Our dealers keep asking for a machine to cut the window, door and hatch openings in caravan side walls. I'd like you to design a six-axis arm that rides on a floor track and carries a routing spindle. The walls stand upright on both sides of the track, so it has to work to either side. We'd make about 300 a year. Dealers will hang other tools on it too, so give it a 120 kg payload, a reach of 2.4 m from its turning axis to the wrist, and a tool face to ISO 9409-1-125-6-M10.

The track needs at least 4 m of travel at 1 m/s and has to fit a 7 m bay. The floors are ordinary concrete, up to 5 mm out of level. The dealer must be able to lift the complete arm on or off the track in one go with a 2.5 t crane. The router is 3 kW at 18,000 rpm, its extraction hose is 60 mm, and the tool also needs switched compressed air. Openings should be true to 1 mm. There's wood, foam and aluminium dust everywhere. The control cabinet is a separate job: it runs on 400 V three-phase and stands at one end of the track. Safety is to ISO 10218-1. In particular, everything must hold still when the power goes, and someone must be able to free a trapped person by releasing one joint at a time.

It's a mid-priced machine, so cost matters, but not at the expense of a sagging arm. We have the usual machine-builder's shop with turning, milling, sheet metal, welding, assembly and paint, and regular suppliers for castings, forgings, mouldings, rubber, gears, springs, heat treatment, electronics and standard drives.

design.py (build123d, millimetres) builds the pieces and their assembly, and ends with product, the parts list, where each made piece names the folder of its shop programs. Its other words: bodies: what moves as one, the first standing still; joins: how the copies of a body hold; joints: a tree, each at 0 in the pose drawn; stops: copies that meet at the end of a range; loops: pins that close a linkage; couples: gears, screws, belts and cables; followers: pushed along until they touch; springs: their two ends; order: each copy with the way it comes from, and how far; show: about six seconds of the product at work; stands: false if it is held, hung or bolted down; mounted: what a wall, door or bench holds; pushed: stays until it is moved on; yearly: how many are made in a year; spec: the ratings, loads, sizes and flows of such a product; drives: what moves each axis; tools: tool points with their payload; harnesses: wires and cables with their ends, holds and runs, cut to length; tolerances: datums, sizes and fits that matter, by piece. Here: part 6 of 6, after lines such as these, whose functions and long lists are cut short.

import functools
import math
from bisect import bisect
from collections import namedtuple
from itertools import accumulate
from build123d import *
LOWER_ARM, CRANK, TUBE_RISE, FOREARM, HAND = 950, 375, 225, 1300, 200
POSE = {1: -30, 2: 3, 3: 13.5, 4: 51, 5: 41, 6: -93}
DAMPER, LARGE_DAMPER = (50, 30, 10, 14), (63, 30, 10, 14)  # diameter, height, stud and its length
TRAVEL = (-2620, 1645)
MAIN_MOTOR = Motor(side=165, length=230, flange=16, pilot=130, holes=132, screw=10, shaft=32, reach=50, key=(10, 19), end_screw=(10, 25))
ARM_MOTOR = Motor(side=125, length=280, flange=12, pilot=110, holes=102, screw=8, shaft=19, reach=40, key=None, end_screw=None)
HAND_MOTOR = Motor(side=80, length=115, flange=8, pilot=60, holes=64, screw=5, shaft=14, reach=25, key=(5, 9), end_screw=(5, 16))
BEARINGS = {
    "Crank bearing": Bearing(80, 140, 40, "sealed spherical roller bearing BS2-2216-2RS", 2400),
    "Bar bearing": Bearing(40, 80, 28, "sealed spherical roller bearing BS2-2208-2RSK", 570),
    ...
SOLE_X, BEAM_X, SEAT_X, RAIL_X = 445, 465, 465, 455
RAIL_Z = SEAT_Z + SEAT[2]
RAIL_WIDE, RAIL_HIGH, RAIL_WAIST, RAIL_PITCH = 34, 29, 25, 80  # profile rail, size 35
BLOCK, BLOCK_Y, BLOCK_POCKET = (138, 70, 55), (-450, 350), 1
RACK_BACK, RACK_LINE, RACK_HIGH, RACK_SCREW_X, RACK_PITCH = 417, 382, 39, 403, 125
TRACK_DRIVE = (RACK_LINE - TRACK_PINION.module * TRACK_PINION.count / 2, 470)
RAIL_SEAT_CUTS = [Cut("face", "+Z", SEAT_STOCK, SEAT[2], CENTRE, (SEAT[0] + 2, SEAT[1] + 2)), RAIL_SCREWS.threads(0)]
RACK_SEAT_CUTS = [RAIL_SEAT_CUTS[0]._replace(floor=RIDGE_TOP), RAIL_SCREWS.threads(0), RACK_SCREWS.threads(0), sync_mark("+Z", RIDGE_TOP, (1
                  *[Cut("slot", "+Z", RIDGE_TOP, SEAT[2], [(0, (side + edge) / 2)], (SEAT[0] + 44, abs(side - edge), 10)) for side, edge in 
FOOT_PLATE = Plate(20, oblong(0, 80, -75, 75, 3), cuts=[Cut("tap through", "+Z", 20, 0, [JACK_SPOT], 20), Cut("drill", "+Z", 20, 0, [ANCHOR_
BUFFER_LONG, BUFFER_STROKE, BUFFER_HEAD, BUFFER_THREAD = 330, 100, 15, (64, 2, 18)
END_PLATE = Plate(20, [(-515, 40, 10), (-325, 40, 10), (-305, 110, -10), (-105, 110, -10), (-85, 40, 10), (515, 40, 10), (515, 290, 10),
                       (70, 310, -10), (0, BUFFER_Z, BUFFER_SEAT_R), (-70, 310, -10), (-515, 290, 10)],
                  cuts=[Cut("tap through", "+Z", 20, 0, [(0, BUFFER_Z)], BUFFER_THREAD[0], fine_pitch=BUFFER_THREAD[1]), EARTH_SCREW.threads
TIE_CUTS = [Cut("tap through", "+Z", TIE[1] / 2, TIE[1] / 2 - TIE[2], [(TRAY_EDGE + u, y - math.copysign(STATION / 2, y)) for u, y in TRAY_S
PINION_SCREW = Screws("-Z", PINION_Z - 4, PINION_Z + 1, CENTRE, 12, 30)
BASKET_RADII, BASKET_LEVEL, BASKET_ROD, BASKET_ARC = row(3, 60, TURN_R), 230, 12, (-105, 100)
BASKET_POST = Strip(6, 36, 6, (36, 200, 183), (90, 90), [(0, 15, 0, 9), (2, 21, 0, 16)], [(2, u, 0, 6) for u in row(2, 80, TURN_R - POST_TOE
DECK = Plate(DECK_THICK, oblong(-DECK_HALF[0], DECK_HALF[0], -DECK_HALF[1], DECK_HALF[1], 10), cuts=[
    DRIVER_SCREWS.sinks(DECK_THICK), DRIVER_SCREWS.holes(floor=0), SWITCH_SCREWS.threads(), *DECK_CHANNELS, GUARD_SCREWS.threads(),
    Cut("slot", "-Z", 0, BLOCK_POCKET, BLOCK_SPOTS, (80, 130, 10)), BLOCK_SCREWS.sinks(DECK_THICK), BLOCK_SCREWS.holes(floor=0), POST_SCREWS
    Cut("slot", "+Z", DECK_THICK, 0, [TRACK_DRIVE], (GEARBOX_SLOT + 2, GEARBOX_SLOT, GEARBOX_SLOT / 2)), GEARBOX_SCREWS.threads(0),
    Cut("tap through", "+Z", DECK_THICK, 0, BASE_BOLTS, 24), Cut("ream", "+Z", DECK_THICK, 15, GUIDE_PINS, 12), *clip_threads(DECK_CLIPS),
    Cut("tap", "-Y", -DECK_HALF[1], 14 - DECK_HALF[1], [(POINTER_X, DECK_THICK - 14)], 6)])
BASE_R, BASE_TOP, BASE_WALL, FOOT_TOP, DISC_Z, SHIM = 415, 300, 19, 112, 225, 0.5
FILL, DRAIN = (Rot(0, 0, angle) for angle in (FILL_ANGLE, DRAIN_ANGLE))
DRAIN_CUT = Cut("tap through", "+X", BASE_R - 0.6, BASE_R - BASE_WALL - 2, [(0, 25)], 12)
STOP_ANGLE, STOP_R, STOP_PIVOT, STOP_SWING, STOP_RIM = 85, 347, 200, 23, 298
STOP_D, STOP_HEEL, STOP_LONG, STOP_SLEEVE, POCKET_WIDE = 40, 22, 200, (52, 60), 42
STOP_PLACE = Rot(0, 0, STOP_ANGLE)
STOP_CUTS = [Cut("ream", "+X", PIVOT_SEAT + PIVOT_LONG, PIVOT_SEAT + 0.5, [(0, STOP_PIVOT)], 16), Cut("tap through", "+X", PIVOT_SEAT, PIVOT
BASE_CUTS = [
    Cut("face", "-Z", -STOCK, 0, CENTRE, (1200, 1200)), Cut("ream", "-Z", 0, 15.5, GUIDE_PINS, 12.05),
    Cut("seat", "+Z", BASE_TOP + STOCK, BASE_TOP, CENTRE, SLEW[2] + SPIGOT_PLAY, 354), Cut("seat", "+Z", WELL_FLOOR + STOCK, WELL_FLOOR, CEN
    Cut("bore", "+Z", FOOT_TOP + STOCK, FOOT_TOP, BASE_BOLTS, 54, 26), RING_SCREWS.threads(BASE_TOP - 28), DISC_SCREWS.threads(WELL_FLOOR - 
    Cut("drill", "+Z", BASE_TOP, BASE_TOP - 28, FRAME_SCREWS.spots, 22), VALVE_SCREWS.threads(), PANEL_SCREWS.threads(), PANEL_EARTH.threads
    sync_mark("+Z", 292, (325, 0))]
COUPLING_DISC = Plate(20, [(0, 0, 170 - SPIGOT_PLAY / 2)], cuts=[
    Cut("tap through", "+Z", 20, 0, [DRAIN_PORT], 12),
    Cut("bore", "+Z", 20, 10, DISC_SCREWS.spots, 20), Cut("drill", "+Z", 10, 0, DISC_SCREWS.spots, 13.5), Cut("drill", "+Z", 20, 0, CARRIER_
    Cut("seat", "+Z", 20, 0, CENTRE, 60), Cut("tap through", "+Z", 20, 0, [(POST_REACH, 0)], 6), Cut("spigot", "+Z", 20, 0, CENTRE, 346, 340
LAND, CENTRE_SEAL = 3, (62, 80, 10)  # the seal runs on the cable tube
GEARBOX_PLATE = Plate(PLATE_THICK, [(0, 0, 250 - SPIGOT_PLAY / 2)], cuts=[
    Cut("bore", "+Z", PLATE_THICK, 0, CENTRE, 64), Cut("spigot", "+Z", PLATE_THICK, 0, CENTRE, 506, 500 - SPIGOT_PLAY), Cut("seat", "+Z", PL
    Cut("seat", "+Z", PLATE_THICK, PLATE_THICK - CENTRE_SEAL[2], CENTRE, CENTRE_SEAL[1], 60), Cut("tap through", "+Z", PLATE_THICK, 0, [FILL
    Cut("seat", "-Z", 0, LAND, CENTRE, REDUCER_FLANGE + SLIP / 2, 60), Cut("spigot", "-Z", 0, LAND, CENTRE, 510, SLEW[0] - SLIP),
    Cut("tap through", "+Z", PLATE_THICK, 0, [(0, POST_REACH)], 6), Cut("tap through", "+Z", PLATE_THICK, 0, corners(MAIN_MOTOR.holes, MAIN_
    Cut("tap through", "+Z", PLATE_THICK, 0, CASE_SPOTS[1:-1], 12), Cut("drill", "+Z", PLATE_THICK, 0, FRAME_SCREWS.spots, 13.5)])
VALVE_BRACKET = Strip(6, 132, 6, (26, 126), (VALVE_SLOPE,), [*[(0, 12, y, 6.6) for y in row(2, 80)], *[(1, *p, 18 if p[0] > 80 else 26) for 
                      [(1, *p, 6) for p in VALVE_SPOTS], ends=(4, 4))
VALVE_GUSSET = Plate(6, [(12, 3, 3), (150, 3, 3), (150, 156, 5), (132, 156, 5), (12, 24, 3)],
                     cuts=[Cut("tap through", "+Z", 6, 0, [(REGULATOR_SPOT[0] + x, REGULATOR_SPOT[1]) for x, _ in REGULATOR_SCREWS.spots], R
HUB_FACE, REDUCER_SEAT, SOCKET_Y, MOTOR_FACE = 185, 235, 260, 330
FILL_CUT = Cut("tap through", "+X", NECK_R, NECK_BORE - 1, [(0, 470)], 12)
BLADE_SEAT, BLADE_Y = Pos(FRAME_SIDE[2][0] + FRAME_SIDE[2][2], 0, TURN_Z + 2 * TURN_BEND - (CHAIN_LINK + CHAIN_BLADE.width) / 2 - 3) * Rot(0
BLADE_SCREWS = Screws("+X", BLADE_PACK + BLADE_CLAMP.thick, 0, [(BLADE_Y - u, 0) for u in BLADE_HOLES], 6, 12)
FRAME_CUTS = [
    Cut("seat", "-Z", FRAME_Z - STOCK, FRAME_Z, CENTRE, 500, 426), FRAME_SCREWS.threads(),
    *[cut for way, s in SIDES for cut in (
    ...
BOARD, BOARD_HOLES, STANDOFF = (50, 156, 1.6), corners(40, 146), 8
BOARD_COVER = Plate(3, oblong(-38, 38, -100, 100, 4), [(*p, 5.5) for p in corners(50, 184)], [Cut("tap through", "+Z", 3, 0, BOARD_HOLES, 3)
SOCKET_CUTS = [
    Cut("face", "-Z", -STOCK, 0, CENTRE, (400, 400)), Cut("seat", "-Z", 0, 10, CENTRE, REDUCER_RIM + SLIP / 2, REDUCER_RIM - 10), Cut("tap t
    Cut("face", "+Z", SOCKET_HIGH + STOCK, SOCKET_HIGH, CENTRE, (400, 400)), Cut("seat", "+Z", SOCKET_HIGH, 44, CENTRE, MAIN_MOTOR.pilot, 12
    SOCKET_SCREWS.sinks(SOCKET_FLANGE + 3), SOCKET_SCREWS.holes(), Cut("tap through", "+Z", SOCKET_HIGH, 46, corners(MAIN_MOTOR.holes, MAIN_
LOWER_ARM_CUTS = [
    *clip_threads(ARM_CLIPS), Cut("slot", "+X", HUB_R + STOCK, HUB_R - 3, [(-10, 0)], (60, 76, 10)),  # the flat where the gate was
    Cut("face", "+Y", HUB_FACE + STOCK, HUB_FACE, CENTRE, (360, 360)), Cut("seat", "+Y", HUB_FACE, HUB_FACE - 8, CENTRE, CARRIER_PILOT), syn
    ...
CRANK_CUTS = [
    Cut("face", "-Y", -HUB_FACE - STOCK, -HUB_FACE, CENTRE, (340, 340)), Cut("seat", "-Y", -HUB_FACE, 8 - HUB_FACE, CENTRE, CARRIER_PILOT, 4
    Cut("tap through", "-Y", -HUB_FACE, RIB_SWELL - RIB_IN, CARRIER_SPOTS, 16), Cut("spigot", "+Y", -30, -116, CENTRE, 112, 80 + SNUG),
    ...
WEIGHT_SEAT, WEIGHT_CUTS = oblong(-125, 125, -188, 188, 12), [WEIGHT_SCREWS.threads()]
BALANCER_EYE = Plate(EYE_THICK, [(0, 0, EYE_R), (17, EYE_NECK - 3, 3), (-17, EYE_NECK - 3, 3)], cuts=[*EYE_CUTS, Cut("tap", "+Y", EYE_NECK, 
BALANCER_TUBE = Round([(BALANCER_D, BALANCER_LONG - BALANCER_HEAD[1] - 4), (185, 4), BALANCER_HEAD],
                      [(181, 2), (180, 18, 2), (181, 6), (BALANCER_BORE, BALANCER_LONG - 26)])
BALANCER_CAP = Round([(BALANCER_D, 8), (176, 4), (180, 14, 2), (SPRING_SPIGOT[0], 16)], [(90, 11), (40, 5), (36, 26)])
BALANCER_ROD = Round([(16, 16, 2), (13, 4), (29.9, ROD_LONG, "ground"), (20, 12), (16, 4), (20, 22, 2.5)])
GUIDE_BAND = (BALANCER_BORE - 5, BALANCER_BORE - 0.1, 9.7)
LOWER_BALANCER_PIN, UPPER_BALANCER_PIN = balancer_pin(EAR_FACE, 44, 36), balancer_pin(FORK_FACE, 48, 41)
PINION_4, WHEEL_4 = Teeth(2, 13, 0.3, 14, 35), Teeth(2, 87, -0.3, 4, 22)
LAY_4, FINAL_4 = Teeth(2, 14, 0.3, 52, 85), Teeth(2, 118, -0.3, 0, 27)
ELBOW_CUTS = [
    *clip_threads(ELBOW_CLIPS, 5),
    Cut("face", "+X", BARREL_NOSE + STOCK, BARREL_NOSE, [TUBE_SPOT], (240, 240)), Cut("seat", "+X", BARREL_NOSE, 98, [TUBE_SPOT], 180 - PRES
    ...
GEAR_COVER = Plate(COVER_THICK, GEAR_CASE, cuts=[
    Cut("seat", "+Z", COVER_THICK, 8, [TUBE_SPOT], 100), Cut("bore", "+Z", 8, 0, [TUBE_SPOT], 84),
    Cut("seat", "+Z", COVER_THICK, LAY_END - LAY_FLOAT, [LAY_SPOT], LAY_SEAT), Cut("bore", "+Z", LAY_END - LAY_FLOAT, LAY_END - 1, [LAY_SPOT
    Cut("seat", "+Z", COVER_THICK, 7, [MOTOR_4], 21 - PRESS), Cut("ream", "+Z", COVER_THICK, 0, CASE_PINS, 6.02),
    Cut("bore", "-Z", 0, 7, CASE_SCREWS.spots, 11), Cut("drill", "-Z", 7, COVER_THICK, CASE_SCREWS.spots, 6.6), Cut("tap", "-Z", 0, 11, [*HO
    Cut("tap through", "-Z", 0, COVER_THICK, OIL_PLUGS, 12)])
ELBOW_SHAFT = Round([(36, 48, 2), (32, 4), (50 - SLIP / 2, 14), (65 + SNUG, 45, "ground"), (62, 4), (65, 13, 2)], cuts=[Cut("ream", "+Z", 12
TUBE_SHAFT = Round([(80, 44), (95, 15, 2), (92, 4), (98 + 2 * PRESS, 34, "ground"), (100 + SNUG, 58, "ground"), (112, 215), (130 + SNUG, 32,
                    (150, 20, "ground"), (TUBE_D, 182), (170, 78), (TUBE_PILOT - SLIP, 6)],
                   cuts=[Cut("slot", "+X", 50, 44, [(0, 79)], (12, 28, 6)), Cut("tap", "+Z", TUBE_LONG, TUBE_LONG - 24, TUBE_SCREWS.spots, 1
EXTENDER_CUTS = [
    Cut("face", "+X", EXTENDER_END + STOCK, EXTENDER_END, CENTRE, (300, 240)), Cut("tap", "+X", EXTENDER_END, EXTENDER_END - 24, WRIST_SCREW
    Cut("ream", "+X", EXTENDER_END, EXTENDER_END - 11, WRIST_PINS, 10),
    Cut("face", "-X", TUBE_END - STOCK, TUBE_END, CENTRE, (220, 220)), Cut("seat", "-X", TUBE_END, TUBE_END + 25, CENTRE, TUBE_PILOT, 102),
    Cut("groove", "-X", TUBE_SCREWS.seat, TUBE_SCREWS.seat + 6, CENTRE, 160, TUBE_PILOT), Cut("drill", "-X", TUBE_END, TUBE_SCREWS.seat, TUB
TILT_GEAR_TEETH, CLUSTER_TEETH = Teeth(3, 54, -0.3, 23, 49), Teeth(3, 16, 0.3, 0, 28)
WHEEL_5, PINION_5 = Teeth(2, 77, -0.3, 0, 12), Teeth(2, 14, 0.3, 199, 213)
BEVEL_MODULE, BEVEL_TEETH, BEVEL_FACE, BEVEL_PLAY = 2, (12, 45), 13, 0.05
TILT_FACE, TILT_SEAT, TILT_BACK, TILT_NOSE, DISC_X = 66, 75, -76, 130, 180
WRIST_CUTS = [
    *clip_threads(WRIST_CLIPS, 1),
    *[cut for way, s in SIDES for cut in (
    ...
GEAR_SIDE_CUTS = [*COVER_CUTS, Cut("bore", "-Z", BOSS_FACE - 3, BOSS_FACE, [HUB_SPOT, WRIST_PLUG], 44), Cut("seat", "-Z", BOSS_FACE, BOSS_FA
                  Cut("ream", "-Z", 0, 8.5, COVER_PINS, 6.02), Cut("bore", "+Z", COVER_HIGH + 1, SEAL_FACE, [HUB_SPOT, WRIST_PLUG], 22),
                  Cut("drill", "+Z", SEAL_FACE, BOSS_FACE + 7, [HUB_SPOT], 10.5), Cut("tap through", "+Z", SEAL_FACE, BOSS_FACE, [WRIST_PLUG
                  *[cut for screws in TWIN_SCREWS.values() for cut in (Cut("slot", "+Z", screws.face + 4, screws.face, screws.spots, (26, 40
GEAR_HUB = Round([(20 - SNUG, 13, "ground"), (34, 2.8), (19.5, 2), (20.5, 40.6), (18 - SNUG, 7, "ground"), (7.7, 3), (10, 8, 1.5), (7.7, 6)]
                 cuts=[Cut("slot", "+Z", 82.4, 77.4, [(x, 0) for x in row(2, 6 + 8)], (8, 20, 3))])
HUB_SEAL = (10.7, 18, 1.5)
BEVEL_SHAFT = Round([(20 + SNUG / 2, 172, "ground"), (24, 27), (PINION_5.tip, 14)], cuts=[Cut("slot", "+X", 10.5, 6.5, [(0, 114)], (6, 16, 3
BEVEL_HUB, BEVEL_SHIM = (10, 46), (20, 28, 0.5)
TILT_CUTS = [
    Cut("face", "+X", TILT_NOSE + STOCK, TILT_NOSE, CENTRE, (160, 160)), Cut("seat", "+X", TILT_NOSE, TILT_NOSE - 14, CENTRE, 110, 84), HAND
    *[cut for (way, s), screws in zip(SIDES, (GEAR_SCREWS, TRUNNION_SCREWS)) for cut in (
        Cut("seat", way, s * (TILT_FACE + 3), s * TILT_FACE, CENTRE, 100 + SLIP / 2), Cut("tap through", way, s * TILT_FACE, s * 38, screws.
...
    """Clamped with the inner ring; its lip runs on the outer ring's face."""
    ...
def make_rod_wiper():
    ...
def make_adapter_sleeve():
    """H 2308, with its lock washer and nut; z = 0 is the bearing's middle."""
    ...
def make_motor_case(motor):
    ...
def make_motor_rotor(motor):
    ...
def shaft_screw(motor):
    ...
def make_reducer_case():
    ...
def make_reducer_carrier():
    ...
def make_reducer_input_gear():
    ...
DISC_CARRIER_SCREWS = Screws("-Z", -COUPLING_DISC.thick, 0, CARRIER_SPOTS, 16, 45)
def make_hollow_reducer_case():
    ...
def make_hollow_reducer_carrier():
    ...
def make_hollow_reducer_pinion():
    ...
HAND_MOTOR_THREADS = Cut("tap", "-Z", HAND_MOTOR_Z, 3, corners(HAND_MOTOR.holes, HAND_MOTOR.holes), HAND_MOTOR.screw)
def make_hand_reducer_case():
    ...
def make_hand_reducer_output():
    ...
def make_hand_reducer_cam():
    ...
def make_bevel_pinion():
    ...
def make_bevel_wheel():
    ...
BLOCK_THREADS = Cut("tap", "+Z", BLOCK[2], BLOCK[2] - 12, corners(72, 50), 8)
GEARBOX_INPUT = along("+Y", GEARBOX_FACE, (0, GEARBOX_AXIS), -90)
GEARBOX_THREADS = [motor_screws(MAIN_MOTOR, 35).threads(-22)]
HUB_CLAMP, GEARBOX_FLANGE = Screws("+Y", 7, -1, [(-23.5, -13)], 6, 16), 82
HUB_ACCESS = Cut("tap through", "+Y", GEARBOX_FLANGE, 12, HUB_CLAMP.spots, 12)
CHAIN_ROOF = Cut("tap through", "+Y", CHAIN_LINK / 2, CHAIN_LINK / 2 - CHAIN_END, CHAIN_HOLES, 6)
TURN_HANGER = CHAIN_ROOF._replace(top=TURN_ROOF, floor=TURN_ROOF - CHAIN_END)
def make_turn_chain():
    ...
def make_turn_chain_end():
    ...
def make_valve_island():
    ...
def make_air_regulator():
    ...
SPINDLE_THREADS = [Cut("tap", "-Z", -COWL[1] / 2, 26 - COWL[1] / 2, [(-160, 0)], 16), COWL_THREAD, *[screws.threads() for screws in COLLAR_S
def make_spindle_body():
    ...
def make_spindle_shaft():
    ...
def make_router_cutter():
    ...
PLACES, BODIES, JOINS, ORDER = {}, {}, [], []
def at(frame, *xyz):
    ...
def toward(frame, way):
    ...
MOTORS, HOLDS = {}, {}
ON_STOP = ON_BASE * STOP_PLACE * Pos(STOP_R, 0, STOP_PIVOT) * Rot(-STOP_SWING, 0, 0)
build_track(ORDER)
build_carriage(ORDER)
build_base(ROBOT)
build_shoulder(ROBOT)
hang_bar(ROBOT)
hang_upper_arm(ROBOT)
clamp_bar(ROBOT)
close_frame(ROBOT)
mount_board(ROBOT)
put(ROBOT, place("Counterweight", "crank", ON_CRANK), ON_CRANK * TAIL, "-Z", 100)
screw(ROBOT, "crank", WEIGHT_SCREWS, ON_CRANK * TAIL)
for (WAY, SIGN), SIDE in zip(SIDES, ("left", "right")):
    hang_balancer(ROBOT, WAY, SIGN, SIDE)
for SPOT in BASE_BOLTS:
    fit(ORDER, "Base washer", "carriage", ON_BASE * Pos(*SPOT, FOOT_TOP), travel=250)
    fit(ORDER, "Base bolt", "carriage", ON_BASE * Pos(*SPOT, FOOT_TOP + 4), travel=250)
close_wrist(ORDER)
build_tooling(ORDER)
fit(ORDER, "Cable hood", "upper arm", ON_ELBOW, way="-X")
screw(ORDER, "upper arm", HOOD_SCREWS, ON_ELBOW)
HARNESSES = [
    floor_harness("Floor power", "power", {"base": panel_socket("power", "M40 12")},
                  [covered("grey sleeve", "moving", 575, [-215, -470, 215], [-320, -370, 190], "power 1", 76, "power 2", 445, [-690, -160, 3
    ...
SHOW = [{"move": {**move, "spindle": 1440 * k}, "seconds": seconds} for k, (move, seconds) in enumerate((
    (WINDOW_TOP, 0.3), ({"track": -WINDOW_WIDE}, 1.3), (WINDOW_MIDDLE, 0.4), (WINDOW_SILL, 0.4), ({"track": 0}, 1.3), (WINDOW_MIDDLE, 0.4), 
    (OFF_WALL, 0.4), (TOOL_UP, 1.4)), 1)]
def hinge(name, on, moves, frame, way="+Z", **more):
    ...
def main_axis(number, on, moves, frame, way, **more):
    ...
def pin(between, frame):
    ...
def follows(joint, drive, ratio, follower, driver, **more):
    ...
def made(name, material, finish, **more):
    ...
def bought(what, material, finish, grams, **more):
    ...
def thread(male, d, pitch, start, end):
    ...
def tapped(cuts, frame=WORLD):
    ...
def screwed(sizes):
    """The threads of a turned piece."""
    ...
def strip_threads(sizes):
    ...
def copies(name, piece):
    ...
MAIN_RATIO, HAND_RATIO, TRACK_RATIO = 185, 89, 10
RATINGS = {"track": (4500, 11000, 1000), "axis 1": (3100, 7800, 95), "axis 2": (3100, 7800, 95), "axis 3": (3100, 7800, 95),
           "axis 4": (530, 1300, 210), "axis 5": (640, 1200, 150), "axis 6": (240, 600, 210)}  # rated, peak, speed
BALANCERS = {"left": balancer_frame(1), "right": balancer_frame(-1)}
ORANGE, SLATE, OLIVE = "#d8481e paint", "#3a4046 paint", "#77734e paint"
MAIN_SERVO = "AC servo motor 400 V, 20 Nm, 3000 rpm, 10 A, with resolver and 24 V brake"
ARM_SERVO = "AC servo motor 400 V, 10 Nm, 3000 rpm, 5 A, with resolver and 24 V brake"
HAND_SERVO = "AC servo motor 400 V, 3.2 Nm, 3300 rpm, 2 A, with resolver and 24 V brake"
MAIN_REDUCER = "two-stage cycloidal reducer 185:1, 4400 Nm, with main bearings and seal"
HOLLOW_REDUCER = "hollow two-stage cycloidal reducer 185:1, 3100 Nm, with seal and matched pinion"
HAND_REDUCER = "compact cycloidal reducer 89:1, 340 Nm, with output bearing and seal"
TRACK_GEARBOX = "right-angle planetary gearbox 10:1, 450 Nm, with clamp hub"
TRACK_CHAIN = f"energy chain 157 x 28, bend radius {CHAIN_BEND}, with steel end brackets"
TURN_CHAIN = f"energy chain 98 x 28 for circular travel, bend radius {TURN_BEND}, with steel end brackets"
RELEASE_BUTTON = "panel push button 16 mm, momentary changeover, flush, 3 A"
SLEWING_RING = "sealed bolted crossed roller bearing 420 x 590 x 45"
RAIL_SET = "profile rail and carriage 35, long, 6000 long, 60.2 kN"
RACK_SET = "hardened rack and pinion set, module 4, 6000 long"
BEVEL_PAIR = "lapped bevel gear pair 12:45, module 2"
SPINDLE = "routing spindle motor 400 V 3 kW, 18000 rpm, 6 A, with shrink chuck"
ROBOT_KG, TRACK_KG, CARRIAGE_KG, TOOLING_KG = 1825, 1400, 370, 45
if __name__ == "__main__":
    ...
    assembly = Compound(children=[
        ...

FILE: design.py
        *copies("Stop sleeve", make_ring(STOP_D - 1, *STOP_SLEEVE)),  # Stop sleeve
        *copies("Shoulder screw", make_shoulder_screw()),  # Shoulder screw
        *copies("Disc shim", make_disc_shim()),  # Disc shim
        *copies("Coupling disc", make_coupling_disc()),  # Coupling disc
        *copies("Cable tube", make_cable_tube()),  # Cable tube
        *copies("Slewing outer ring", make_slewing_outer_ring()),  # Slewing outer ring
        *copies("Slewing inner ring", make_slewing_inner_ring()),  # Slewing inner ring
        *copies("Gearbox plate", make_gearbox_plate()),  # Gearbox plate
        *copies("Centre seal", make_shaft_seal(*CENTRE_SEAL)),  # Centre seal
        *copies("Hose fitting", make_hose_fitting()),  # Hose fitting
        *copies("Hollow reducer pinion", make_hollow_reducer_pinion()),  # Hollow reducer pinion
        *copies("Hollow reducer case", make_hollow_reducer_case()),  # Hollow reducer case
        *copies("Hollow reducer carrier", make_hollow_reducer_carrier()),  # Hollow reducer carrier
        *copies("Cable post", make_cable_post()),  # Cable post
        *copies("Shoulder frame", make_shoulder_frame()),  # Shoulder frame
        *copies("Stop pin", make_stop_pin()),  # Stop pin
        *copies("Connector plate", make_connector_plate()),  # Connector plate
        *copies("Power socket", make_panel_socket(40)),  # Power socket
        *copies("Panel nut M40", make_nut(40, 46, 5)),  # Panel nut M40
        *copies("Signal socket", make_panel_socket(25)),  # Signal socket
        *copies("Panel nut M25", make_nut(25, 30, 3.5)),  # Panel nut M25
        *copies("Wrist socket", make_panel_socket(40)),  # Wrist socket
        *copies("Release switch", make_button_body()),  # Release switch
        *copies("Release button", make_button()),  # Release button
        *copies("Switch nut", make_nut(16, 19, 3)),  # Switch nut
        *copies("Damper", make_buffer(*DAMPER)),  # Damper
        *copies("Heel damper", make_buffer(*LARGE_DAMPER)),  # Heel damper

        *copies("Power gland", make_gland(25, 11)),  # Power gland
        *copies("Signal gland", make_gland(16, 5)),  # Signal gland
        *copies("Frame cover", make_frame_cover()),  # Frame cover
        *copies("Gland plate", make_gland_plate()),  # Gland plate
        *copies("Harness gland", make_gland(40, 19)),  # Harness gland
        *copies("Clip 39", make_p_clip(39)),  # Clip 39
        *copies("Lower arm", make_lower_arm()),  # Lower arm
        *copies("Fold damper", make_buffer(*LARGE_DAMPER)),  # Fold damper
        *copies("Crank bearing outer ring", make_outer_ring("Crank bearing")),  # Crank bearing outer ring
        *copies("Crank bearing inner ring", make_inner_ring("Crank bearing")),  # Crank bearing inner ring
        *copies("Outer sleeve", make_outer_sleeve()),  # Outer sleeve
        *copies("Inner sleeve", make_inner_sleeve()),  # Inner sleeve
        *copies("Crank", make_crank()),  # Crank
        *copies("Reducer input gear", make_reducer_input_gear()),  # Reducer input gear
        *copies("Reducer case", make_reducer_case()),  # Reducer case
        *copies("Reducer carrier", make_reducer_carrier()),  # Reducer carrier
        *copies("Motor socket", make_motor_socket()),  # Motor socket
        *copies("Parallel bar", make_parallel_bar()),  # Parallel bar
        *copies("Bar bearing outer ring", make_outer_ring("Bar bearing")),  # Bar bearing outer ring
        *copies("Bar bearing inner ring", make_inner_ring("Bar bearing")),  # Bar bearing inner ring
        *copies("Circlip 80", make_circlip(83.5, 2.5)),  # Circlip 80
        *copies("Bar shaft", make_bar_shaft()),  # Bar shaft
        *copies("Adapter sleeve", make_adapter_sleeve()),  # Adapter sleeve
        *copies("Bar ring", make_bar_ring()),  # Bar ring
        *copies("Elbow housing", make_elbow_housing()),  # Elbow housing
        *copies("Tube front bearing outer ring", make_outer_ring("Tube front bearing")),  # Tube front bearing outer ring
        *copies("Tube front bearing inner ring", make_inner_ring("Tube front bearing")),  # Tube front bearing inner ring
        *copies("Tube rear bearing outer ring", make_outer_ring("Tube rear bearing")),  # Tube rear bearing outer ring
        *copies("Tube rear bearing inner ring", make_inner_ring("Tube rear bearing")),  # Tube rear bearing inner ring
        *copies("Tube front seal", make_shaft_seal(150, 180, 15)),  # Tube front seal
        *copies("Tube shaft", make_tube_shaft()),  # Tube shaft
        *copies("Key 12x8", make_key(12, 8, 28)),  # Key 12x8
        *copies("Eccentric bush", make_eccentric_bush()),  # Eccentric bush
        *copies("Bush screw", make_button_screw()),  # Bush screw
        *copies("Cover dowel", make_dowel(6, 16)),  # Cover dowel
        *copies("Layshaft bearing outer ring", make_outer_ring("Layshaft bearing")),  # Layshaft bearing outer ring
        *copies("Layshaft bearing inner ring", make_inner_ring("Layshaft bearing")),  # Layshaft bearing inner ring
        *copies("Final gear", make_final_gear()),  # Final gear
        *copies("Lock nut KM19", make_slotted_nut(95, 125, 17)),  # Lock nut KM19
        *copies("Layshaft", make_layshaft()),  # Layshaft
        *copies("Key 6x6", make_key(6, 6, 16)),  # Key 6x6
        *copies("Lay wheel", make_lay_wheel()),  # Lay wheel
        *copies("Gear cover", make_gear_cover()),  # Gear cover
        *copies("Pinion bearing", make_ring(15, 21, 12)),  # Pinion bearing
        *copies("Tube rear seal", make_shaft_seal(80, 100, 10)),  # Tube rear seal
        *copies("Oil plug", make_oil_plug()),  # Oil plug
        *copies("Post washer", make_ring(6.4, 12, 1.6)),  # Post washer
        *copies("Clip 13", make_p_clip(13)),  # Clip 13
        *copies("Arm motor case", make_motor_case(ARM_MOTOR)),  # Arm motor case
        *copies("Arm motor rotor", make_motor_rotor(ARM_MOTOR)),  # Arm motor rotor
        *copies("Motor pinion", make_motor_pinion()),  # Motor pinion
        *copies("Arm extender", make_arm_extender()),  # Arm extender
        *copies("Dowel", make_dowel(10, 20)),  # Dowel
        *copies("Wrist housing", make_wrist_housing()),  # Wrist housing
        *copies("Bevel wheel", make_bevel_wheel()),  # Bevel wheel
        *copies("Bevel shaft", make_bevel_shaft()),  # Bevel shaft
        *copies("Bevel bearing outer ring", make_outer_ring("Bevel bearing")),  # Bevel bearing outer ring
        *copies("Bevel bearing inner ring", make_inner_ring("Bevel bearing")),  # Bevel bearing inner ring
        *copies("Bevel spacer", make_bevel_spacer()),  # Bevel spacer
        *copies("Bevel shim", make_ring(*BEVEL_SHIM)),  # Bevel shim
        *copies("Bevel sleeve", make_bevel_sleeve()),  # Bevel sleeve
        *copies("End washer", make_ring(8.4, 23, 4)),  # End washer
        *copies("Bevel pinion", make_bevel_pinion()),  # Bevel pinion
        *copies("Clip 10", make_p_clip(10)),  # Clip 10
        *copies("Tilting body", make_tilting_body()),  # Tilting body
        *copies("Hand reducer cam", make_hand_reducer_cam()),  # Hand reducer cam
        *copies("Hand reducer case", make_hand_reducer_case()),  # Hand reducer case
        *copies("Hand reducer output", make_hand_reducer_output()),  # Hand reducer output
        *copies("Hand motor case", make_motor_case(HAND_MOTOR)),  # Hand motor case
        *copies("Hand motor rotor", make_motor_rotor(HAND_MOTOR)),  # Hand motor rotor
        *copies("Tool disc", make_tool_disc()),  # Tool disc
        *copies("Drive pin", make_drive_pin()),  # Drive pin
        *copies("Tilt bearing outer ring", make_outer_ring("Tilt bearing")),  # Tilt bearing outer ring
        *copies("Tilt bearing inner ring", make_inner_ring("Tilt bearing")),  # Tilt bearing inner ring
        *copies("Tilt gear", make_tilt_gear()),  # Tilt gear
        *copies("Trunnion", make_trunnion()),  # Trunnion
        *copies("Tilt shim", make_tilt_shim()),  # Tilt shim
        *copies("Gear hub", make_gear_hub()),  # Gear hub
        *copies("Cluster pinion", make_cluster_pinion()),  # Cluster pinion
        *copies("Cluster wheel", make_cluster_wheel()),  # Cluster wheel
        *copies("Needle bearing", make_ring(20, 26, 20)),  # Needle bearing
        *copies("Thrust washer", make_thrust_washer()),  # Thrust washer
        *copies("V ring", make_v_ring()),  # V ring
        *copies("Elbow seal", make_shaft_seal(65, 90, 10)),  # Elbow seal
        *copies("Elbow shaft", make_elbow_shaft()),  # Elbow shaft
        *copies("Elbow bearing outer ring", make_outer_ring("Elbow bearing")),  # Elbow bearing outer ring
        *copies("Elbow bearing inner ring", make_inner_ring("Elbow bearing")),  # Elbow bearing inner ring
        *copies("Grease shield", make_grease_shield()),  # Grease shield
        *copies("Elbow spacer", make_elbow_spacer()),  # Elbow spacer
        *copies("Lock nut KM13", make_slotted_nut(65, 85, 12)),  # Lock nut KM13
        *copies("Bar clamp", make_bar_clamp()),  # Bar clamp
        *copies("Board cover", make_board_cover()),  # Board cover
        *copies("Standoff", make_standoff()),  # Standoff
        *copies("Measuring board", make_measuring_board()),  # Measuring board
        *copies("Counterweight", make_counterweight()),  # Counterweight
        *copies("Balancer tube", make_balancer_tube()),  # Balancer tube
        *copies("Balancer lid", make_balancer_lid()),  # Balancer lid
        *copies("Balancer ear", make_balancer_ear()),  # Balancer ear
        *copies("Balancer rod", make_balancer_rod()),  # Balancer rod
        *copies("Balancer piston", make_balancer_piston()),  # Balancer piston
        *copies("Guide band", make_ring(*GUIDE_BAND)),  # Guide band
        *copies("Piston nut", make_nut(20, 30, 18)),  # Piston nut
        *copies("Balancer spring", make_balancer_spring()),  # Balancer spring
        *copies("Inner balancer spring", make_inner_balancer_spring()),  # Inner balancer spring
        *copies("Balancer cap", make_balancer_cap()),  # Balancer cap
        *copies("Rod bush", make_ring(30, 36, 25)),  # Rod bush
        *copies("Rod wiper", make_rod_wiper()),  # Rod wiper
        *copies("Balancer eye", make_balancer_eye()),  # Balancer eye
        *copies("Balancer bearing outer ring", make_outer_ring("Balancer bearing")),  # Balancer bearing outer ring
        *copies("Balancer bearing inner ring", make_inner_ring("Balancer bearing")),  # Balancer bearing inner ring
        *copies("Circlip 52", make_circlip(55, 2)),  # Circlip 52
        *copies("Upper balancer pin", make_upper_balancer_pin()),  # Upper balancer pin
        *copies("Lower balancer pin", make_lower_balancer_pin()),  # Lower balancer pin
        *copies("Balancer washer", make_balancer_washer()),  # Balancer washer
        *copies("Lock nut KM5", make_slotted_nut(25, 38, 7)),  # Lock nut KM5
        *copies("Base washer", make_ring(25, 44, 4)),  # Base washer
        *copies("Base bolt", make_hexagon_bolt(24, 140)),  # Base bolt
        *copies("Valve bracket", make_valve_bracket()),  # Valve bracket
        *copies("Valve gusset", make_valve_gusset()),  # Valve gusset
        *copies("Valve island", make_valve_island()),  # Valve island
        *copies("Air regulator", make_air_regulator()),  # Air regulator
        *copies("Basket rail", make_basket_rail()),  # Basket rail
        *copies("Basket post", make_basket_post()),  # Basket post
        *copies("Inner basket rail", make_inner_basket_rail()),  # Inner basket rail
        *copies("Outer basket rail", make_outer_basket_rail()),  # Outer basket rail
        *copies("Basket end", make_basket_end()),  # Basket end
        *copies("Chain spacer", make_ring(6.4, 12, BASKET_ROD)),  # Chain spacer
        *copies("Chain bracket", make_chain_bracket()),  # Chain bracket
        *copies("Turn chain", make_turn_chain()),  # Turn chain
        *copies("Turn chain end", make_turn_chain_end()),  # Turn chain end
        *copies("Spindle bracket", make_spindle_bracket()),  # Spindle bracket
        *copies("Spindle shaft", make_spindle_shaft()),  # Spindle shaft
        *copies("Spindle body", make_spindle_body()),  # Spindle body
        *copies("Router cutter", make_router_cutter()),  # Router cutter
        *copies("Dust hood", make_dust_hood()),  # Dust hood
        *copies("Dust stub", make_dust_stub()),  # Dust stub
        *copies("Chain blade", make_chain_blade()),  # Chain blade
        *copies("Blade clamp", make_blade_clamp()),  # Blade clamp
        *copies("Twin clip", make_twin_clip()),  # Twin clip
        *copies("Sealing cap", make_sealing_cap()),  # Sealing cap
        *copies("Cable arm", make_cable_arm()),  # Cable arm
        *copies("Wrist gasket", make_wrist_gasket()),  # Wrist gasket
        *copies("Wrist gear cover", make_wrist_gear_cover()),  # Wrist gear cover
        *copies("Wrist cable cover", make_wrist_cable_cover()),  # Wrist cable cover
        *copies("Bonded seal", make_ring(*HUB_SEAL)),  # Bonded seal
        *copies("Hub nut", make_nut(10, 16, 5)),  # Hub nut
        *copies("Tilt cover", make_tilt_cover()),  # Tilt cover
        *copies("Cable hood", make_cable_hood()),  # Cable hood
        *copies("Screw M3x6", make_cap_screw(3, 6)),  # Screw M3x6
        *copies("Screw M4x35", make_cap_screw(4, 35)),  # Screw M4x35
        *copies("Screw M5x10", make_cap_screw(5, 10)),  # Screw M5x10
        *copies("Screw M5x16", make_cap_screw(5, 16)),  # Screw M5x16
        *copies("Screw M5x25", make_cap_screw(5, 25)),  # Screw M5x25
        *copies("Screw M5x30", make_cap_screw(5, 30)),  # Screw M5x30
        *copies("Screw M6x10", make_cap_screw(6, 10)),  # Screw M6x10
        *copies("Screw M6x12", make_cap_screw(6, 12)),  # Screw M6x12
        *copies("Screw M6x16", make_cap_screw(6, 16)),  # Screw M6x16
        *copies("Screw M6x25", make_cap_screw(6, 25)),  # Screw M6x25
        *copies("Screw M6x40", make_cap_screw(6, 40)),  # Screw M6x40
        *copies("Screw M8x20", make_cap_screw(8, 20)),  # Screw M8x20
        *copies("Screw M8x25", make_cap_screw(8, 25)),  # Screw M8x25
        *copies("Screw M8x30", make_cap_screw(8, 30)),  # Screw M8x30
        *copies("Screw M8x45", make_cap_screw(8, 45)),  # Screw M8x45
        *copies("Screw M10x25", make_cap_screw(10, 25)),  # Screw M10x25
        *copies("Screw M10x35", make_cap_screw(10, 35)),  # Screw M10x35
        *copies("Screw M10x40", make_cap_screw(10, 40)),  # Screw M10x40
        *copies("Screw M10x50", make_cap_screw(10, 50)),  # Screw M10x50
        *copies("Screw M12x30", make_cap_screw(12, 30)),  # Screw M12x30
        *copies("Screw M12x40", make_cap_screw(12, 40)),  # Screw M12x40
        *copies("Screw M12x45", make_cap_screw(12, 45)),  # Screw M12x45
        *copies("Screw M12x50", make_cap_screw(12, 50)),  # Screw M12x50
        *copies("Screw M12x60", make_cap_screw(12, 60)),  # Screw M12x60
        *copies("Screw M12x70", make_cap_screw(12, 70)),  # Screw M12x70
        *copies("Screw M12x80", make_cap_screw(12, 80)),  # Screw M12x80
        *copies("Screw M16x45", make_cap_screw(16, 45)),  # Screw M16x45
        *copies("Screw M16x110", make_cap_screw(16, 110)),  # Screw M16x110
        *copies("Screw M20x60", make_cap_screw(20, 60)),  # Screw M20x60
    ])

product = {
    "name": "Six-axis parallel-link robot on a floor track",
    "yearly": 300,
    "pieces": {
        **made("Sole", "mild steel S235", SLATE),
        **made("Beam", "mild steel S235", SLATE),
        **made("Cross tie", "mild steel S235", SLATE, threads=tapped(TIE_CUTS)),
        **made("Rail seat", "mild steel S235", OLIVE, threads=tapped(RAIL_SEAT_CUTS)),
        **made("Rack seat", "mild steel S235", OLIVE, threads=tapped(RACK_SEAT_CUTS)),
        **made("Basket rail", "structural steel S355", "zinc steel"),
        **made("Base", "ductile iron", ORANGE, threads=tapped(BASE_CUTS) + tapped(STOP_CUTS, STOP_PLACE) + tapped([DRAIN_CUT], DRAIN)),
        **made("Shoulder frame", "ductile iron", ORANGE, threads=tapped(FRAME_CUTS) + tapped([FILL_CUT], FILL) + tapped([BLADE_SCREWS.threads()], BLADE_SEAT)),
        **made("Motor socket", "ductile iron", ORANGE, threads=tapped(SOCKET_CUTS)),
        **made("Lower arm", "ductile iron", ORANGE, threads=tapped(LOWER_ARM_CUTS)),
        **made("Crank", "ductile iron", ORANGE, threads=tapped(CRANK_CUTS)),
        **made("Counterweight", "cast steel", ORANGE, threads=tapped(WEIGHT_CUTS, TAIL)),
        **made("Parallel bar", "ductile iron", ORANGE),
        **made("Elbow housing", "aluminium A356", ORANGE, threads=tapped(ELBOW_CUTS)),
        **made("Cable hood", "aluminium A356", ORANGE),
        **made("Tube shaft", "ductile iron", ORANGE, threads=screwed(TUBE_SHAFT)),
        **made("Arm extender", "ductile iron", ORANGE, threads=tapped(EXTENDER_CUTS)),
        **made("Wrist housing", "ductile iron", ORANGE, threads=tapped(WRIST_CUTS)),
        **made("Tilting body", "ductile iron", SLATE, threads=tapped(TILT_CUTS)),
        **made("Motor pinion", "case-hardening steel 16MnCr5", "ground steel"),
        **made("Lay wheel", "case-hardening steel 16MnCr5", "ground steel"),
        **made("Layshaft", "case-hardening steel 16MnCr5", "ground steel"),
        **made("Final gear", "case-hardening steel 16MnCr5", "ground steel"),
        **made("Bevel shaft", "case-hardening steel 16MnCr5", "ground steel", threads=screwed(BEVEL_SHAFT)),
        **made("Cluster wheel", "case-hardening steel 16MnCr5", "ground steel"),
        **made("Cluster pinion", "case-hardening steel 16MnCr5", "ground steel"),
        **made("Tilt gear", "case-hardening steel 16MnCr5", "ground steel"),
        **made("Balancer spring", "spring steel", "blackened steel"),
        **made("Wrist gasket", "rubber NBR", "black rubber"),
        **made("Measuring board", "FR4", "green"),
        **made("Cable arm", "structural steel S355", "zinc steel", threads=[thread(True, 16, 2, 0, CABLE_ARM["thread"]), *tapped([TIP_THREAD], CABLE_ARM_TIP)]),
        **made("Foot plate", "mild steel S235", SLATE, threads=tapped(FOOT_PLATE.cuts)),
        **made("End plate", "structural steel S355", SLATE, threads=tapped(END_PLATE.cuts)),
        **made("End flag", "mild steel S235", SLATE),
        **made("Deck", "structural steel S355", OLIVE, threads=tapped(DECK.cuts)),
        **made("Deck rib", "mild steel S235", SLATE),
        **made("Cable rib", "mild steel S235", SLATE),
        **made("Coupling disc", "structural steel S355", "blackened steel", threads=tapped(COUPLING_DISC.cuts)),
        **made("Gearbox plate", "structural steel S355", "blackened steel", threads=tapped(GEARBOX_PLATE.cuts)),
        **made("Connector plate", "steel DC01", "zinc steel"),
        **made("Frame cover", "steel DC01", ORANGE),
        **made("Board cover", "steel DC01", "#8fa08c paint", threads=tapped(BOARD_COVER.cuts)),
        **made("Bar clamp", "structural steel S355", ORANGE),
        **made("Balancer ear", "structural steel S355", ORANGE),
        **made("Balancer eye", "structural steel S355", ORANGE, threads=tapped(BALANCER_EYE.cuts)),
        **made("Gear cover", "aluminium 6061-T6", ORANGE, threads=tapped(GEAR_COVER.cuts)),
        **made("Wrist gear cover", "aluminium A356", ORANGE, threads=tapped(GEAR_SIDE_CUTS)),
        **made("Wrist cable cover", "aluminium A356", ORANGE),
        **made("Tilt cover", "steel DC01", SLATE),
        **made("Chain tray", "steel DC01", "#5c6250 paint"),
        **made("Chain driver", "mild steel S235", "zinc steel"),
        **made("Sync pointer", "steel DC01", "zinc steel"),
        **made("Basket post", "mild steel S235", "zinc steel", threads=strip_threads(BASKET_POST)),
        **made("Cable post", "steel DC01", "zinc steel"),
        **made("Valve bracket", "mild steel S235", SLATE, threads=strip_threads(VALVE_BRACKET)),
        **made("Chain bracket", "mild steel S235", "zinc steel"),
        **made("Spindle bracket", "mild steel S235", "zinc steel", threads=strip_threads(SPINDLE_BRACKET) + tapped([FLANGE_THREAD])),
        **made("Dust hood", "aluminium 6063-T6", "aluminium"),
        **made("Cable tube", "steel C45", "blackened steel"),
        **made("Inner sleeve", "steel C45", "blackened steel"),
        **made("Outer sleeve", "steel C45", "blackened steel"),
        **made("Bar shaft", "alloy steel 42CrMo4", ORANGE),
        **made("Bar ring", "steel C45", "blackened steel"),
        **made("Balancer tube", "structural steel S355", ORANGE, threads=screwed(BALANCER_TUBE)),
        **made("Balancer lid", "structural steel S355", ORANGE),
        **made("Balancer cap", "structural steel S355", ORANGE, threads=screwed(BALANCER_CAP)),
        **made("Balancer rod", "alloy steel 42CrMo4", "chrome", threads=screwed(BALANCER_ROD)),
        **made("Balancer piston", "steel C45", "blackened steel"),
        **made("Lower balancer pin", "alloy steel 42CrMo4", ORANGE, threads=screwed(LOWER_BALANCER_PIN)),
        **made("Upper balancer pin", "alloy steel 42CrMo4", ORANGE, threads=screwed(UPPER_BALANCER_PIN)),
        **made("Balancer washer", "steel C45", "blackened steel"),
        **made("Elbow shaft", "alloy steel 42CrMo4", ORANGE, threads=screwed(ELBOW_SHAFT)),
        **made("Elbow spacer", "steel C45", "blackened steel"),
        **made("Trunnion", "alloy steel 42CrMo4", "blackened steel"),
        **made("Gear hub", "case-hardening steel 16MnCr5", "ground steel", threads=screwed(GEAR_HUB)),
        **made("Bevel spacer", "steel C45", "blackened steel"),
        **made("Bevel sleeve", "steel C45", "blackened steel"),
        **made("Thrust washer", "phosphor bronze", "bronze"),
        **made("Tool disc", "alloy steel 42CrMo4", "blackened steel", threads=screwed(TOOL_DISC)),
        **made("Floor pad", "mild steel S235", SLATE),
        **made("Inner basket rail", "structural steel S355", "zinc steel"),
        **made("Outer basket rail", "structural steel S355", "zinc steel"),
        **made("Basket end", "structural steel S355", "zinc steel"),
        **made("Valve gusset", "mild steel S235", SLATE, threads=tapped(VALVE_GUSSET.cuts)),
        **made("Stop pin", "alloy steel 42CrMo4", "blackened steel"),
        **made("Foot gusset", "mild steel S235", SLATE),
        **made("Gland plate", "steel DC01", ORANGE),
        **made("Inner balancer spring", "spring steel", "blackened steel"),
        **made("Eccentric bush", "steel C45", "blackened steel"),
        **made("Tilt shim", "steel DC01", "steel"),
        **made("Disc shim", "steel DC01", "steel"),
        **made("Cable guard", "steel DC01", "zinc steel"),
        **made("Dust stub", "aluminium 6063-T6", "aluminium"),
        **made("Chain blade", "stainless spring steel 301", "blackened steel"),
        **made("Blade clamp", "steel DC01", ORANGE),
        "Levelling bolt": {"bought": "ISO4017 M20x60"},
        "Levelling nut": {"bought": "ISO4035 M20"},
        "Base bolt": {"bought": "ISO4017 M24x140"},

        "Base washer": bought("plain washer 25 x 44 x 4", "steel", "zinc steel", 32),
        "Anchor stud": bought("chemical floor anchor M16", "steel", "blackened steel", 120, threads=[thread(True, 16, 2, 30, 78)]),
        "Anchor nut": {"bought": "ISO4032 M16"},
        "Piston nut": {"bought": "ISO4032 M20"},
        "Guide pin": {"bought": "ISO2338 12x30"},
        "Dowel": {"bought": "ISO2338 10x20"},
        "Cover dowel": {"bought": "ISO2338 6x16"},
        "Drive pin": bought("slotted spring pin ISO 8752 8 x 28, heavy duty, 42.76 kN", "spring steel", "oiled spring steel", 6.2),
        "Stop sleeve": bought("polyurethane tube 52 x 39, 92 Shore A, cut to 60", "TPU", "black rubber", 62),
        "Bush screw": {"bought": "ISO7380 M5x12"},
        "Shoulder screw": bought("shoulder screw 16 x 100, thread M12, ISO 7379", "steel", "blackened steel", 205, threads=[thread(True, 12, 1.75, 0, -18)]),
        "Pinion washer": bought("large washer DIN 440 R M12, 13.5 x 44 x 4", "steel", "zinc steel", 43),
        "Bevel shim": bought("shim ring 20 x 28 x 0.5, steel, DIN 988", "steel", "steel", 1.2),
        "Chain spacer": bought("steel spacer sleeve 6.4 x 12 x 12", "steel", "zinc steel", 7.5),
        "Guide band": bought("PTFE-bronze guide tape 9.7 x 2.5, cut to length", "PTFE", "#6b5638 plastic", 38),
        "Rod wiper": bought("rod wiper seal 30 x 40 x 5, nbr", "rubber", "black rubber", 4),
        "Oil plug": bought("oil plug M12 with sealing collar", "steel", "zinc steel", 11, threads=[thread(True, 12, 1.75, 0, -9)]),
        "Access plug": bought("screw plug M12 with collar", "steel", "zinc steel", 11, threads=[thread(True, 12, 1.75, 0, -9)]),
        "Hose fitting": bought("straight push-in fitting M12 for 10 mm hose", "brass", "nickel", 32, threads=[thread(True, 12, 1.75, 0, -8)]),
        "Earth lock washer": bought("serrated lock washer DIN 6798 A M8", "steel", "zinc steel", 0.7),
        "Earth screw": {"bought": "ISO4762 M8x16"},
        "Bonded seal": bought("bonded sealing washer M10", "steel", "zinc steel", 1.6),
        "Hub nut": {"bought": "ISO4035 M10"},
        "Release switch": bought(RELEASE_BUTTON, "brass", "nickel", 14, threads=[thread(True, 16, 1, 0, -15)]),
        "Release button": bought(RELEASE_BUTTON, "brass", "nickel", 4),
        "Switch nut": bought("hex lock nut M16x1, 19 across flats, 3 high", "brass", "nickel", 3, threads=[thread(False, 16, 1, 0, 3)]),
        "Post washer": {"bought": "ISO7089 M6"},
        "End washer": bought("heavy washer DIN 6340 M8", "steel", "blackened steel", 11),
        "Key 12x8": bought("parallel key DIN6885 A 12 x 8 x 28", "steel C45", "steel", 19),
        "Key 6x6": bought("parallel key DIN6885 A 6 x 6 x 16", "steel C45", "steel", 4),
        "Lock nut KM19": bought("slotted lock nut KM19, M95 x 2", "steel", "blackened steel", 620, threads=[thread(False, 95, 2, 0, 17)]),
        "Lock nut KM13": bought("slotted lock nut KM13, M65 x 2", "steel", ORANGE, 200, threads=[thread(False, 65, 2, 0, 12)]),
        "Lock nut KM5": bought("slotted lock nut KM5, M25 x 1.5", "steel", ORANGE, 28, threads=[thread(False, 25, 1.5, 0, 7)]),
        "Circlip 80": bought("bore circlip DIN 472 80 x 2.5", "spring steel", "blackened steel", 22, flexible=True),
        "Circlip 52": bought("bore circlip DIN 472 52 x 2", "spring steel", "blackened steel", 8, flexible=True),
        "Standoff": bought("hexagon standoff M3 x 8, male and female", "brass", "brass", 1.3, threads=[thread(True, 3, 0.5, 0, -3), thread(False, 3, 0.5, STANDOFF, 1.5)]),
        "Track buffer": bought("hydraulic shock absorber M64 x 2 with lock nut, stroke 100, 3.4 kJ, for 2300 to 4600 kg effective mass", "steel", "blackened steel", 4800,
                               threads=[thread(True, *BUFFER_THREAD[:2], 0, -BUFFER_THREAD[2])]),
        "Damper": bought("polyurethane buffer 50 x 30, 92 Shore A, stud M10", "rubber", "black rubber", 105, threads=[thread(True, 10, 1.5, 0, -14)]),
        **dict.fromkeys(("Fold damper", "Heel damper"), bought("polyurethane buffer 63 x 30, 92 Shore A, stud M10", "rubber", "black rubber", 170, threads=[thread(True, 10, 1.5, 0, -14)])),
        "Rail": bought(RAIL_SET, "bearing steel", "ground steel", 37800),
        "Runner block": bought(RAIL_SET, "bearing steel", "ground steel", 1920, threads=tapped([BLOCK_THREADS])),
        "Rack": bought(RACK_SET, "steel C45", "blackened steel", 61000),
        "Rack pinion": bought(RACK_SET, "steel C45", "ground steel", 1100),
        "Track gearbox case": bought(TRACK_GEARBOX, "steel", "black paint", 13000, threads=tapped([*GEARBOX_THREADS, HUB_ACCESS], GEARBOX_INPUT)),
        "Track gearbox output": bought(TRACK_GEARBOX, "steel", "ground steel", 3200, threads=tapped([PINION_SCREW.threads()])),
        "Track gearbox input": bought(TRACK_GEARBOX, "steel", "ground steel", 500, threads=tapped([HUB_CLAMP.threads(-18)])),
        "Main motor case": bought(MAIN_SERVO, "steel", "black paint", 17000),
        "Main motor rotor": bought(MAIN_SERVO, "steel", "ground steel", 6000, threads=tapped([shaft_screw(MAIN_MOTOR).threads()])),
        "Arm motor case": bought(ARM_SERVO, "steel", "black paint", 10000),
        "Arm motor rotor": bought(ARM_SERVO, "steel", "ground steel", 3400),
        "Hand motor case": bought(HAND_SERVO, "steel", "black paint", 2900),
        "Hand motor rotor": bought(HAND_SERVO, "steel", "ground steel", 600, threads=tapped([shaft_screw(HAND_MOTOR).threads()])),
        "Slewing outer ring": bought(SLEWING_RING, "bearing steel", "blackened steel", 22000),
        "Slewing inner ring": bought(SLEWING_RING, "bearing steel", "ground steel", 21000),
        "Hollow reducer case": bought(HOLLOW_REDUCER, "steel", "blackened steel", 34000),
        "Hollow reducer carrier": bought(HOLLOW_REDUCER, "steel", "ground steel", 28000, threads=tapped([DISC_CARRIER_SCREWS.threads()])),
        "Hollow reducer pinion": bought(HOLLOW_REDUCER, "steel", "ground steel", 370),
        "Reducer case": bought(MAIN_REDUCER, "steel", "blackened steel", 17000),
        "Reducer carrier": bought(MAIN_REDUCER, "steel", "ground steel", 40000),
        "Reducer input gear": bought(MAIN_REDUCER, "steel", "ground steel", 620),
        "Hand reducer case": bought(HAND_REDUCER, "steel", "blackened steel", 2900, threads=tapped([HAND_MOTOR_THREADS])),
        "Hand reducer output": bought(HAND_REDUCER, "steel", "ground steel", 1900, threads=tapped([OUTPUT_SCREWS.threads()], Pos(0, 0, DISC_X - TILT_NOSE))),
        "Hand reducer cam": bought(HAND_REDUCER, "steel", "ground steel", 90),
        "Bevel wheel": bought(BEVEL_PAIR, "case-hardened steel", "ground steel", 560),
        "Bevel pinion": bought(BEVEL_PAIR, "case-hardened steel", "ground steel", 170),
        "Needle bearing": bought("drawn cup needle bearing HK2020, 20 x 26 x 20", "bearing steel", "ground steel", 24),
        "Pinion bearing": bought("drawn cup needle bearing HK1512, 15 x 21 x 12", "bearing steel", "ground steel", 11),
        "Adapter sleeve": bought("adapter sleeve H 2308 with lock washer and lock nut", "steel", "blackened steel", 190),
        "Rod bush": bought("sintered bronze bush 30 x 36 x 25", "sintered bronze", "bronze", 52),
        "Tube front seal": bought("rotary shaft seal 150 x 180 x 15, type A, nbr", "rubber", "black rubber", 150),
        "Tube rear seal": bought("rotary shaft seal 80 x 100 x 10, type A, nbr", "rubber", "black rubber", 45),
        "Centre seal": bought("rotary shaft seal 62 x 80 x 10, type A, nbr", "rubber", "black rubber", 35),
        "Elbow seal": bought("rotary shaft seal 65 x 90 x 10, type A, nbr", "rubber", "black rubber", 45),
        "V ring": bought("V-ring seal VA-65, nbr", "rubber", "black rubber", 9),
        "Grease shield": bought("metal grease shield ring for 32013 X", "steel", "zinc steel", 18),
        "Track chain": bought(TRACK_CHAIN, "PA6-GF30", "#b9b8a2 plastic", 3300),
        "Track chain end": bought(TRACK_CHAIN, "PA6-GF30", "#b9b8a2 plastic", 1300, threads=tapped([CHAIN_ROOF])),
        "Turn chain": bought(TURN_CHAIN, "PA6-GF30", "#4a4e52 plastic", 2400),
        "Turn chain end": bought(TURN_CHAIN, "PA6-GF30", "#4a4e52 plastic", 1700, threads=tapped([TURN_HANGER])),
        "Limit switch": bought("inductive safety limit switch 24 V, M12 socket", "PBT", "yellow plastic", 150),
        "Valve island": bought("valve island, five solenoid valves 24 V 2 W, with M17 feed-through", "aluminium", "aluminium", 2200),
        "Air regulator": bought("twin air pressure regulator on a common supply, 0.5 to 8 bar, with push-in fittings for 8 mm hose", "PA6", "black plastic", 260),
        "Spindle body": bought(SPINDLE, "aluminium", "aluminium", 12500, threads=tapped(SPINDLE_THREADS)),
        "Spindle shaft": bought(SPINDLE, "steel", "ground steel", 4200),
        "Router cutter": bought("HSS router cutter 12 x 75", "tool steel", "ground steel", 55),
        "Power socket": bought("panel socket M40, 12 contacts, 630 V 16 A", "brass", "nickel", 190, threads=[thread(True, 40, 1.5, 0, -22)]),
        "Wrist socket": bought("panel socket M40, 15 contacts, 630 V 16 A", "brass", "nickel", 190, threads=[thread(True, 40, 1.5, 0, -22)]),
        "Signal socket": bought("panel socket M23, 4 contacts, rear thread M25", "brass", "nickel", 70, threads=[thread(True, 25, 1.5, 0, -22)]),
        "Panel nut M40": bought("hex lock nut M40x1.5, 46 across flats, 5 high", "brass", "nickel", 24, threads=[thread(False, 40, 1.5, 0, 5)]),
        "Panel nut M25": bought("hex lock nut M25x1.5, 30 across flats, 3.5 high", "brass", "nickel", 8, threads=[thread(False, 25, 1.5, 0, 3.5)]),
        "Harness gland": bought("cable gland M40 x 1.5, nylon", "PA6", "black plastic", 45, threads=[thread(True, 40, 1.5, 0, -12)]),
        "Power gland": bought("cable gland M25 x 1.5 for 11 mm", "brass", "nickel", 55, threads=[thread(True, 25, 1.5, 0, -12)]),
        "Signal gland": bought("cable gland M16 x 1.5 for 5 mm", "brass", "nickel", 24, threads=[thread(True, 16, 1.5, 0, -12)]),
        "Twin clip": bought("polypropylene twin pipe clamp for 2 x 8 mm", "PP", "black plastic", 11),
        "Sealing cap": bought("rubber-coated sealing cap 32 x 7, nbr", "rubber", "black rubber", 8),
        "Clip 10": bought("cushioned steel cable clip for 10 mm", "steel", "zinc steel", 11),
        "Clip 12": bought("cushioned steel cable clip for 12 mm", "steel", "zinc steel", 12),
        "Clip 13": bought("cushioned steel cable clip for 13 mm", "steel", "zinc steel", 12),
        "Clip 16": bought("cushioned steel cable clip for 16 mm", "steel", "zinc steel", 14),
        "Clip 23": bought("cushioned steel cable clip for 23 mm", "steel", "zinc steel", 17),
        "Clip 39": bought("cushioned steel cable clip for 39 mm", "steel", "zinc steel", 26),
        **{name: {"bought": name.replace("Screw", "ISO4762")} for name in PLACES if name.startswith("Screw")},
        "Screw M6x40": {"bought": "ISO4762 M6x40 12.9"},
        "Screw M8x20": {"bought": "ISO4762 M8x20 12.9 with thread lock"},
        "Screw M10x50": {"bought": "ISO4762 M10x50 12.9 with thread lock"},
        **{f"{name} {ring} ring": bought(f"{b.kind}, {b.bore} x {b.outside} x {b.width}", "bearing steel 100Cr6", "ground steel", round(share * b.grams))
           for name, b in BEARINGS.items() for ring, share in (("outer", 0.4), ("inner", 0.6))}},
    "bodies": BODIES,
    "joins": JOINS,
    "joints": [
        {"name": "track", "type": "slide", "on": "track", "moves": "carriage", "at": [RAIL_X, BLOCK_Y[0], RAIL_Z + RAIL_HIGH], "axis": [0, 1, 0], "range": list(TRAVEL)},
        main_axis(1, "carriage", "frame", ON_FRAME * Pos(0, 0, BASE_TOP + 24), "+Z"),
        main_axis(2, "frame", "lower arm", ON_SHOULDER * Pos(0, REDUCER_SEAT, 0), "+Y", after={"axis 3": -POSE[3]}),
        main_axis(3, "frame", "crank", ON_SHOULDER * Pos(0, -REDUCER_SEAT, 0), "+Y", after={"axis 2": 36}),
        hinge("elbow", "lower arm", "upper arm", ON_ELBOW, "+Y"),
        hinge("bar", "crank", "bar", ON_BAR, "+Y"),
        main_axis(4, "upper arm", "tube", ON_TUBE, "+X"),
        main_axis(5, "tube", "tilt", ON_WRIST, "+Y"),
        main_axis(6, "tilt", "disc", ON_DISC, "+Z"),
        hinge("spindle", "disc", "cutter", ON_SPINDLE, "+X"),
        hinge("track pinion", "carriage", "track pinion", ON_BASE * Pos(*TRACK_DRIVE, 0)),
        hinge("layshaft", "upper arm", "layshaft", PLACES["Layshaft"][0]),
        hinge("cluster gear", "tube", "cluster gear", PLACES["Cluster pinion"][0]),
        hinge("bevel shaft", "tube", "bevel shaft", PLACES["Bevel wheel"][0]),
        hinge("stop pin", "carriage", "stop pin", ON_STOP, "+X", range=[0, 2 * STOP_SWING]),
        *[{"name": f"button {n}", "type": "slide", "on": "carriage", "moves": f"button {n}", "at": at(seat, 0, 0, 0), "axis": toward(seat, "-Z"), "range": [0, BUTTON_STROKE]}
          for n, seat in enumerate(PLACES["Release button"], 1)],
        *[hinge(f"{axis} rotor", body, f"{axis} rotor", MOTORS[axis].frame) for axis, body in zip(RATINGS, ("carriage", "frame", "frame", "frame", "upper arm", "tube", "tilt"))],
        *[hinge(f"{side} balancer", "lower arm", f"{side} balancer", top, "+Y") for side, top in BALANCERS.items()],
        *[{"name": f"{side} rod", "type": "slide", "on": f"{side} balancer", "moves": f"{side} rod", "at": at(top, 0, 0, CAP_Z), "axis": toward(top, "-Z"), "range": [-1, 228]}
          for side, top in BALANCERS.items()]],
    "loops": [pin(["bar", "upper arm"], ON_BAR * Pos(0, 0, LOWER_ARM)), *[pin([f"{side} rod", "frame"], top * Pos(0, 0, -BALANCER_SPAN)) for side, top in BALANCERS.items()]],
    "couples": [
        follows("track pinion", "track", math.degrees(1 / (TRACK_DRIVE[0] - RACK_LINE)), "Rack pinion-1", "Rack-1", unit=True),
        follows("track rotor", "track pinion", TRACK_RATIO, "Track gearbox input-1", "Track gearbox output-1", unit=True),
        follows("axis 1 rotor", "axis 1", MAIN_RATIO, "Hollow reducer pinion-1", "Hollow reducer carrier-1", unit=True),
        follows("axis 2 rotor", "axis 2", MAIN_RATIO, "Reducer input gear-1", "Reducer carrier-1", unit=True),
        follows("axis 3 rotor", "axis 3", -MAIN_RATIO, "Reducer input gear-2", "Reducer carrier-2", unit=True),
        follows("layshaft", "axis 4", -FINAL_4.count / LAY_4.count, "Layshaft-1", "Final gear-1"),
        follows("axis 4 rotor", "layshaft", -WHEEL_4.count / PINION_4.count, "Motor pinion-1", "Lay wheel-1"),
        follows("cluster gear", "axis 5", -TILT_GEAR_TEETH.count / CLUSTER_TEETH.count, "Cluster pinion-1", "Tilt gear-1"),
        follows("bevel shaft", "cluster gear", -WHEEL_5.count / PINION_5.count, "Bevel shaft-1", "Cluster wheel-1"),
        follows("axis 5 rotor", "bevel shaft", -BEVEL_TEETH[1] / BEVEL_TEETH[0], "Bevel pinion-1", "Bevel wheel-1"),
        follows("axis 6 rotor", "axis 6", HAND_RATIO, "Hand reducer cam-1", "Hand reducer output-1", unit=True)],
    "followers": [{"joint": "stop pin", "between": ["Stop sleeve-1", "Shoulder frame-1"], "pushed": True}],
    "stops": [*[{"joint": "track", "at": end, "between": [rib, f"Track buffer-{k}"]} for k, end, rib in zip((1, 2), TRAVEL, ("Deck rib-1", "Cable rib-1"))],
              *[{"joint": "stop pin", "at": end, "between": ["Stop pin-1", "Base-1"]} for end in (0, 2 * STOP_SWING)]],
    "springs": [{"copy": f"{name}-{k}", "from": [f"{side} balancer", at(top, 0, 0, PISTON_Z - SPRING_FITTED)], "to": [f"{side} rod", at(top, 0, 0, PISTON_Z)]}
                for k, (side, top) in enumerate(BALANCERS.items(), 1) for name in ("Balancer spring", "Inner balancer spring")],
    "drives": [*[{"joint": axis, "by": list(MOTORS[axis][:2]), "rated": rated, "peak": peak, "speed": speed, "brake": True} for axis, (rated, peak, speed) in RATINGS.items()],
               {"joint": "spindle", "by": ["Spindle body-1", "Spindle shaft-1"], "rated": 1.6, "peak": 3, "speed": 108000, "brake": False}],
    "tools": [{"on": "Tool disc-1", "at": at(ON_TILT, HAND, 0, 0), "payload_kg": 120}],
    "tolerances": {"together": [["Elbow housing", "Gear cover"]]},
    "harnesses": HARNESSES,
    "order": ORDER,
    "show": SHOW,
    "stands": False,
    "mounted": [name for name in BODIES["track"] if name.startswith(("Anchor stud", "Floor pad"))],
    "spec": {"grams": 1000 * (ROBOT_KG + TRACK_KG + CARRIAGE_KG + TOOLING_KG), "mates": [["Tool disc-1", "PCD 125"]], "loads": [{"on": "Tool disc-1", "newtons": 1180}]}}
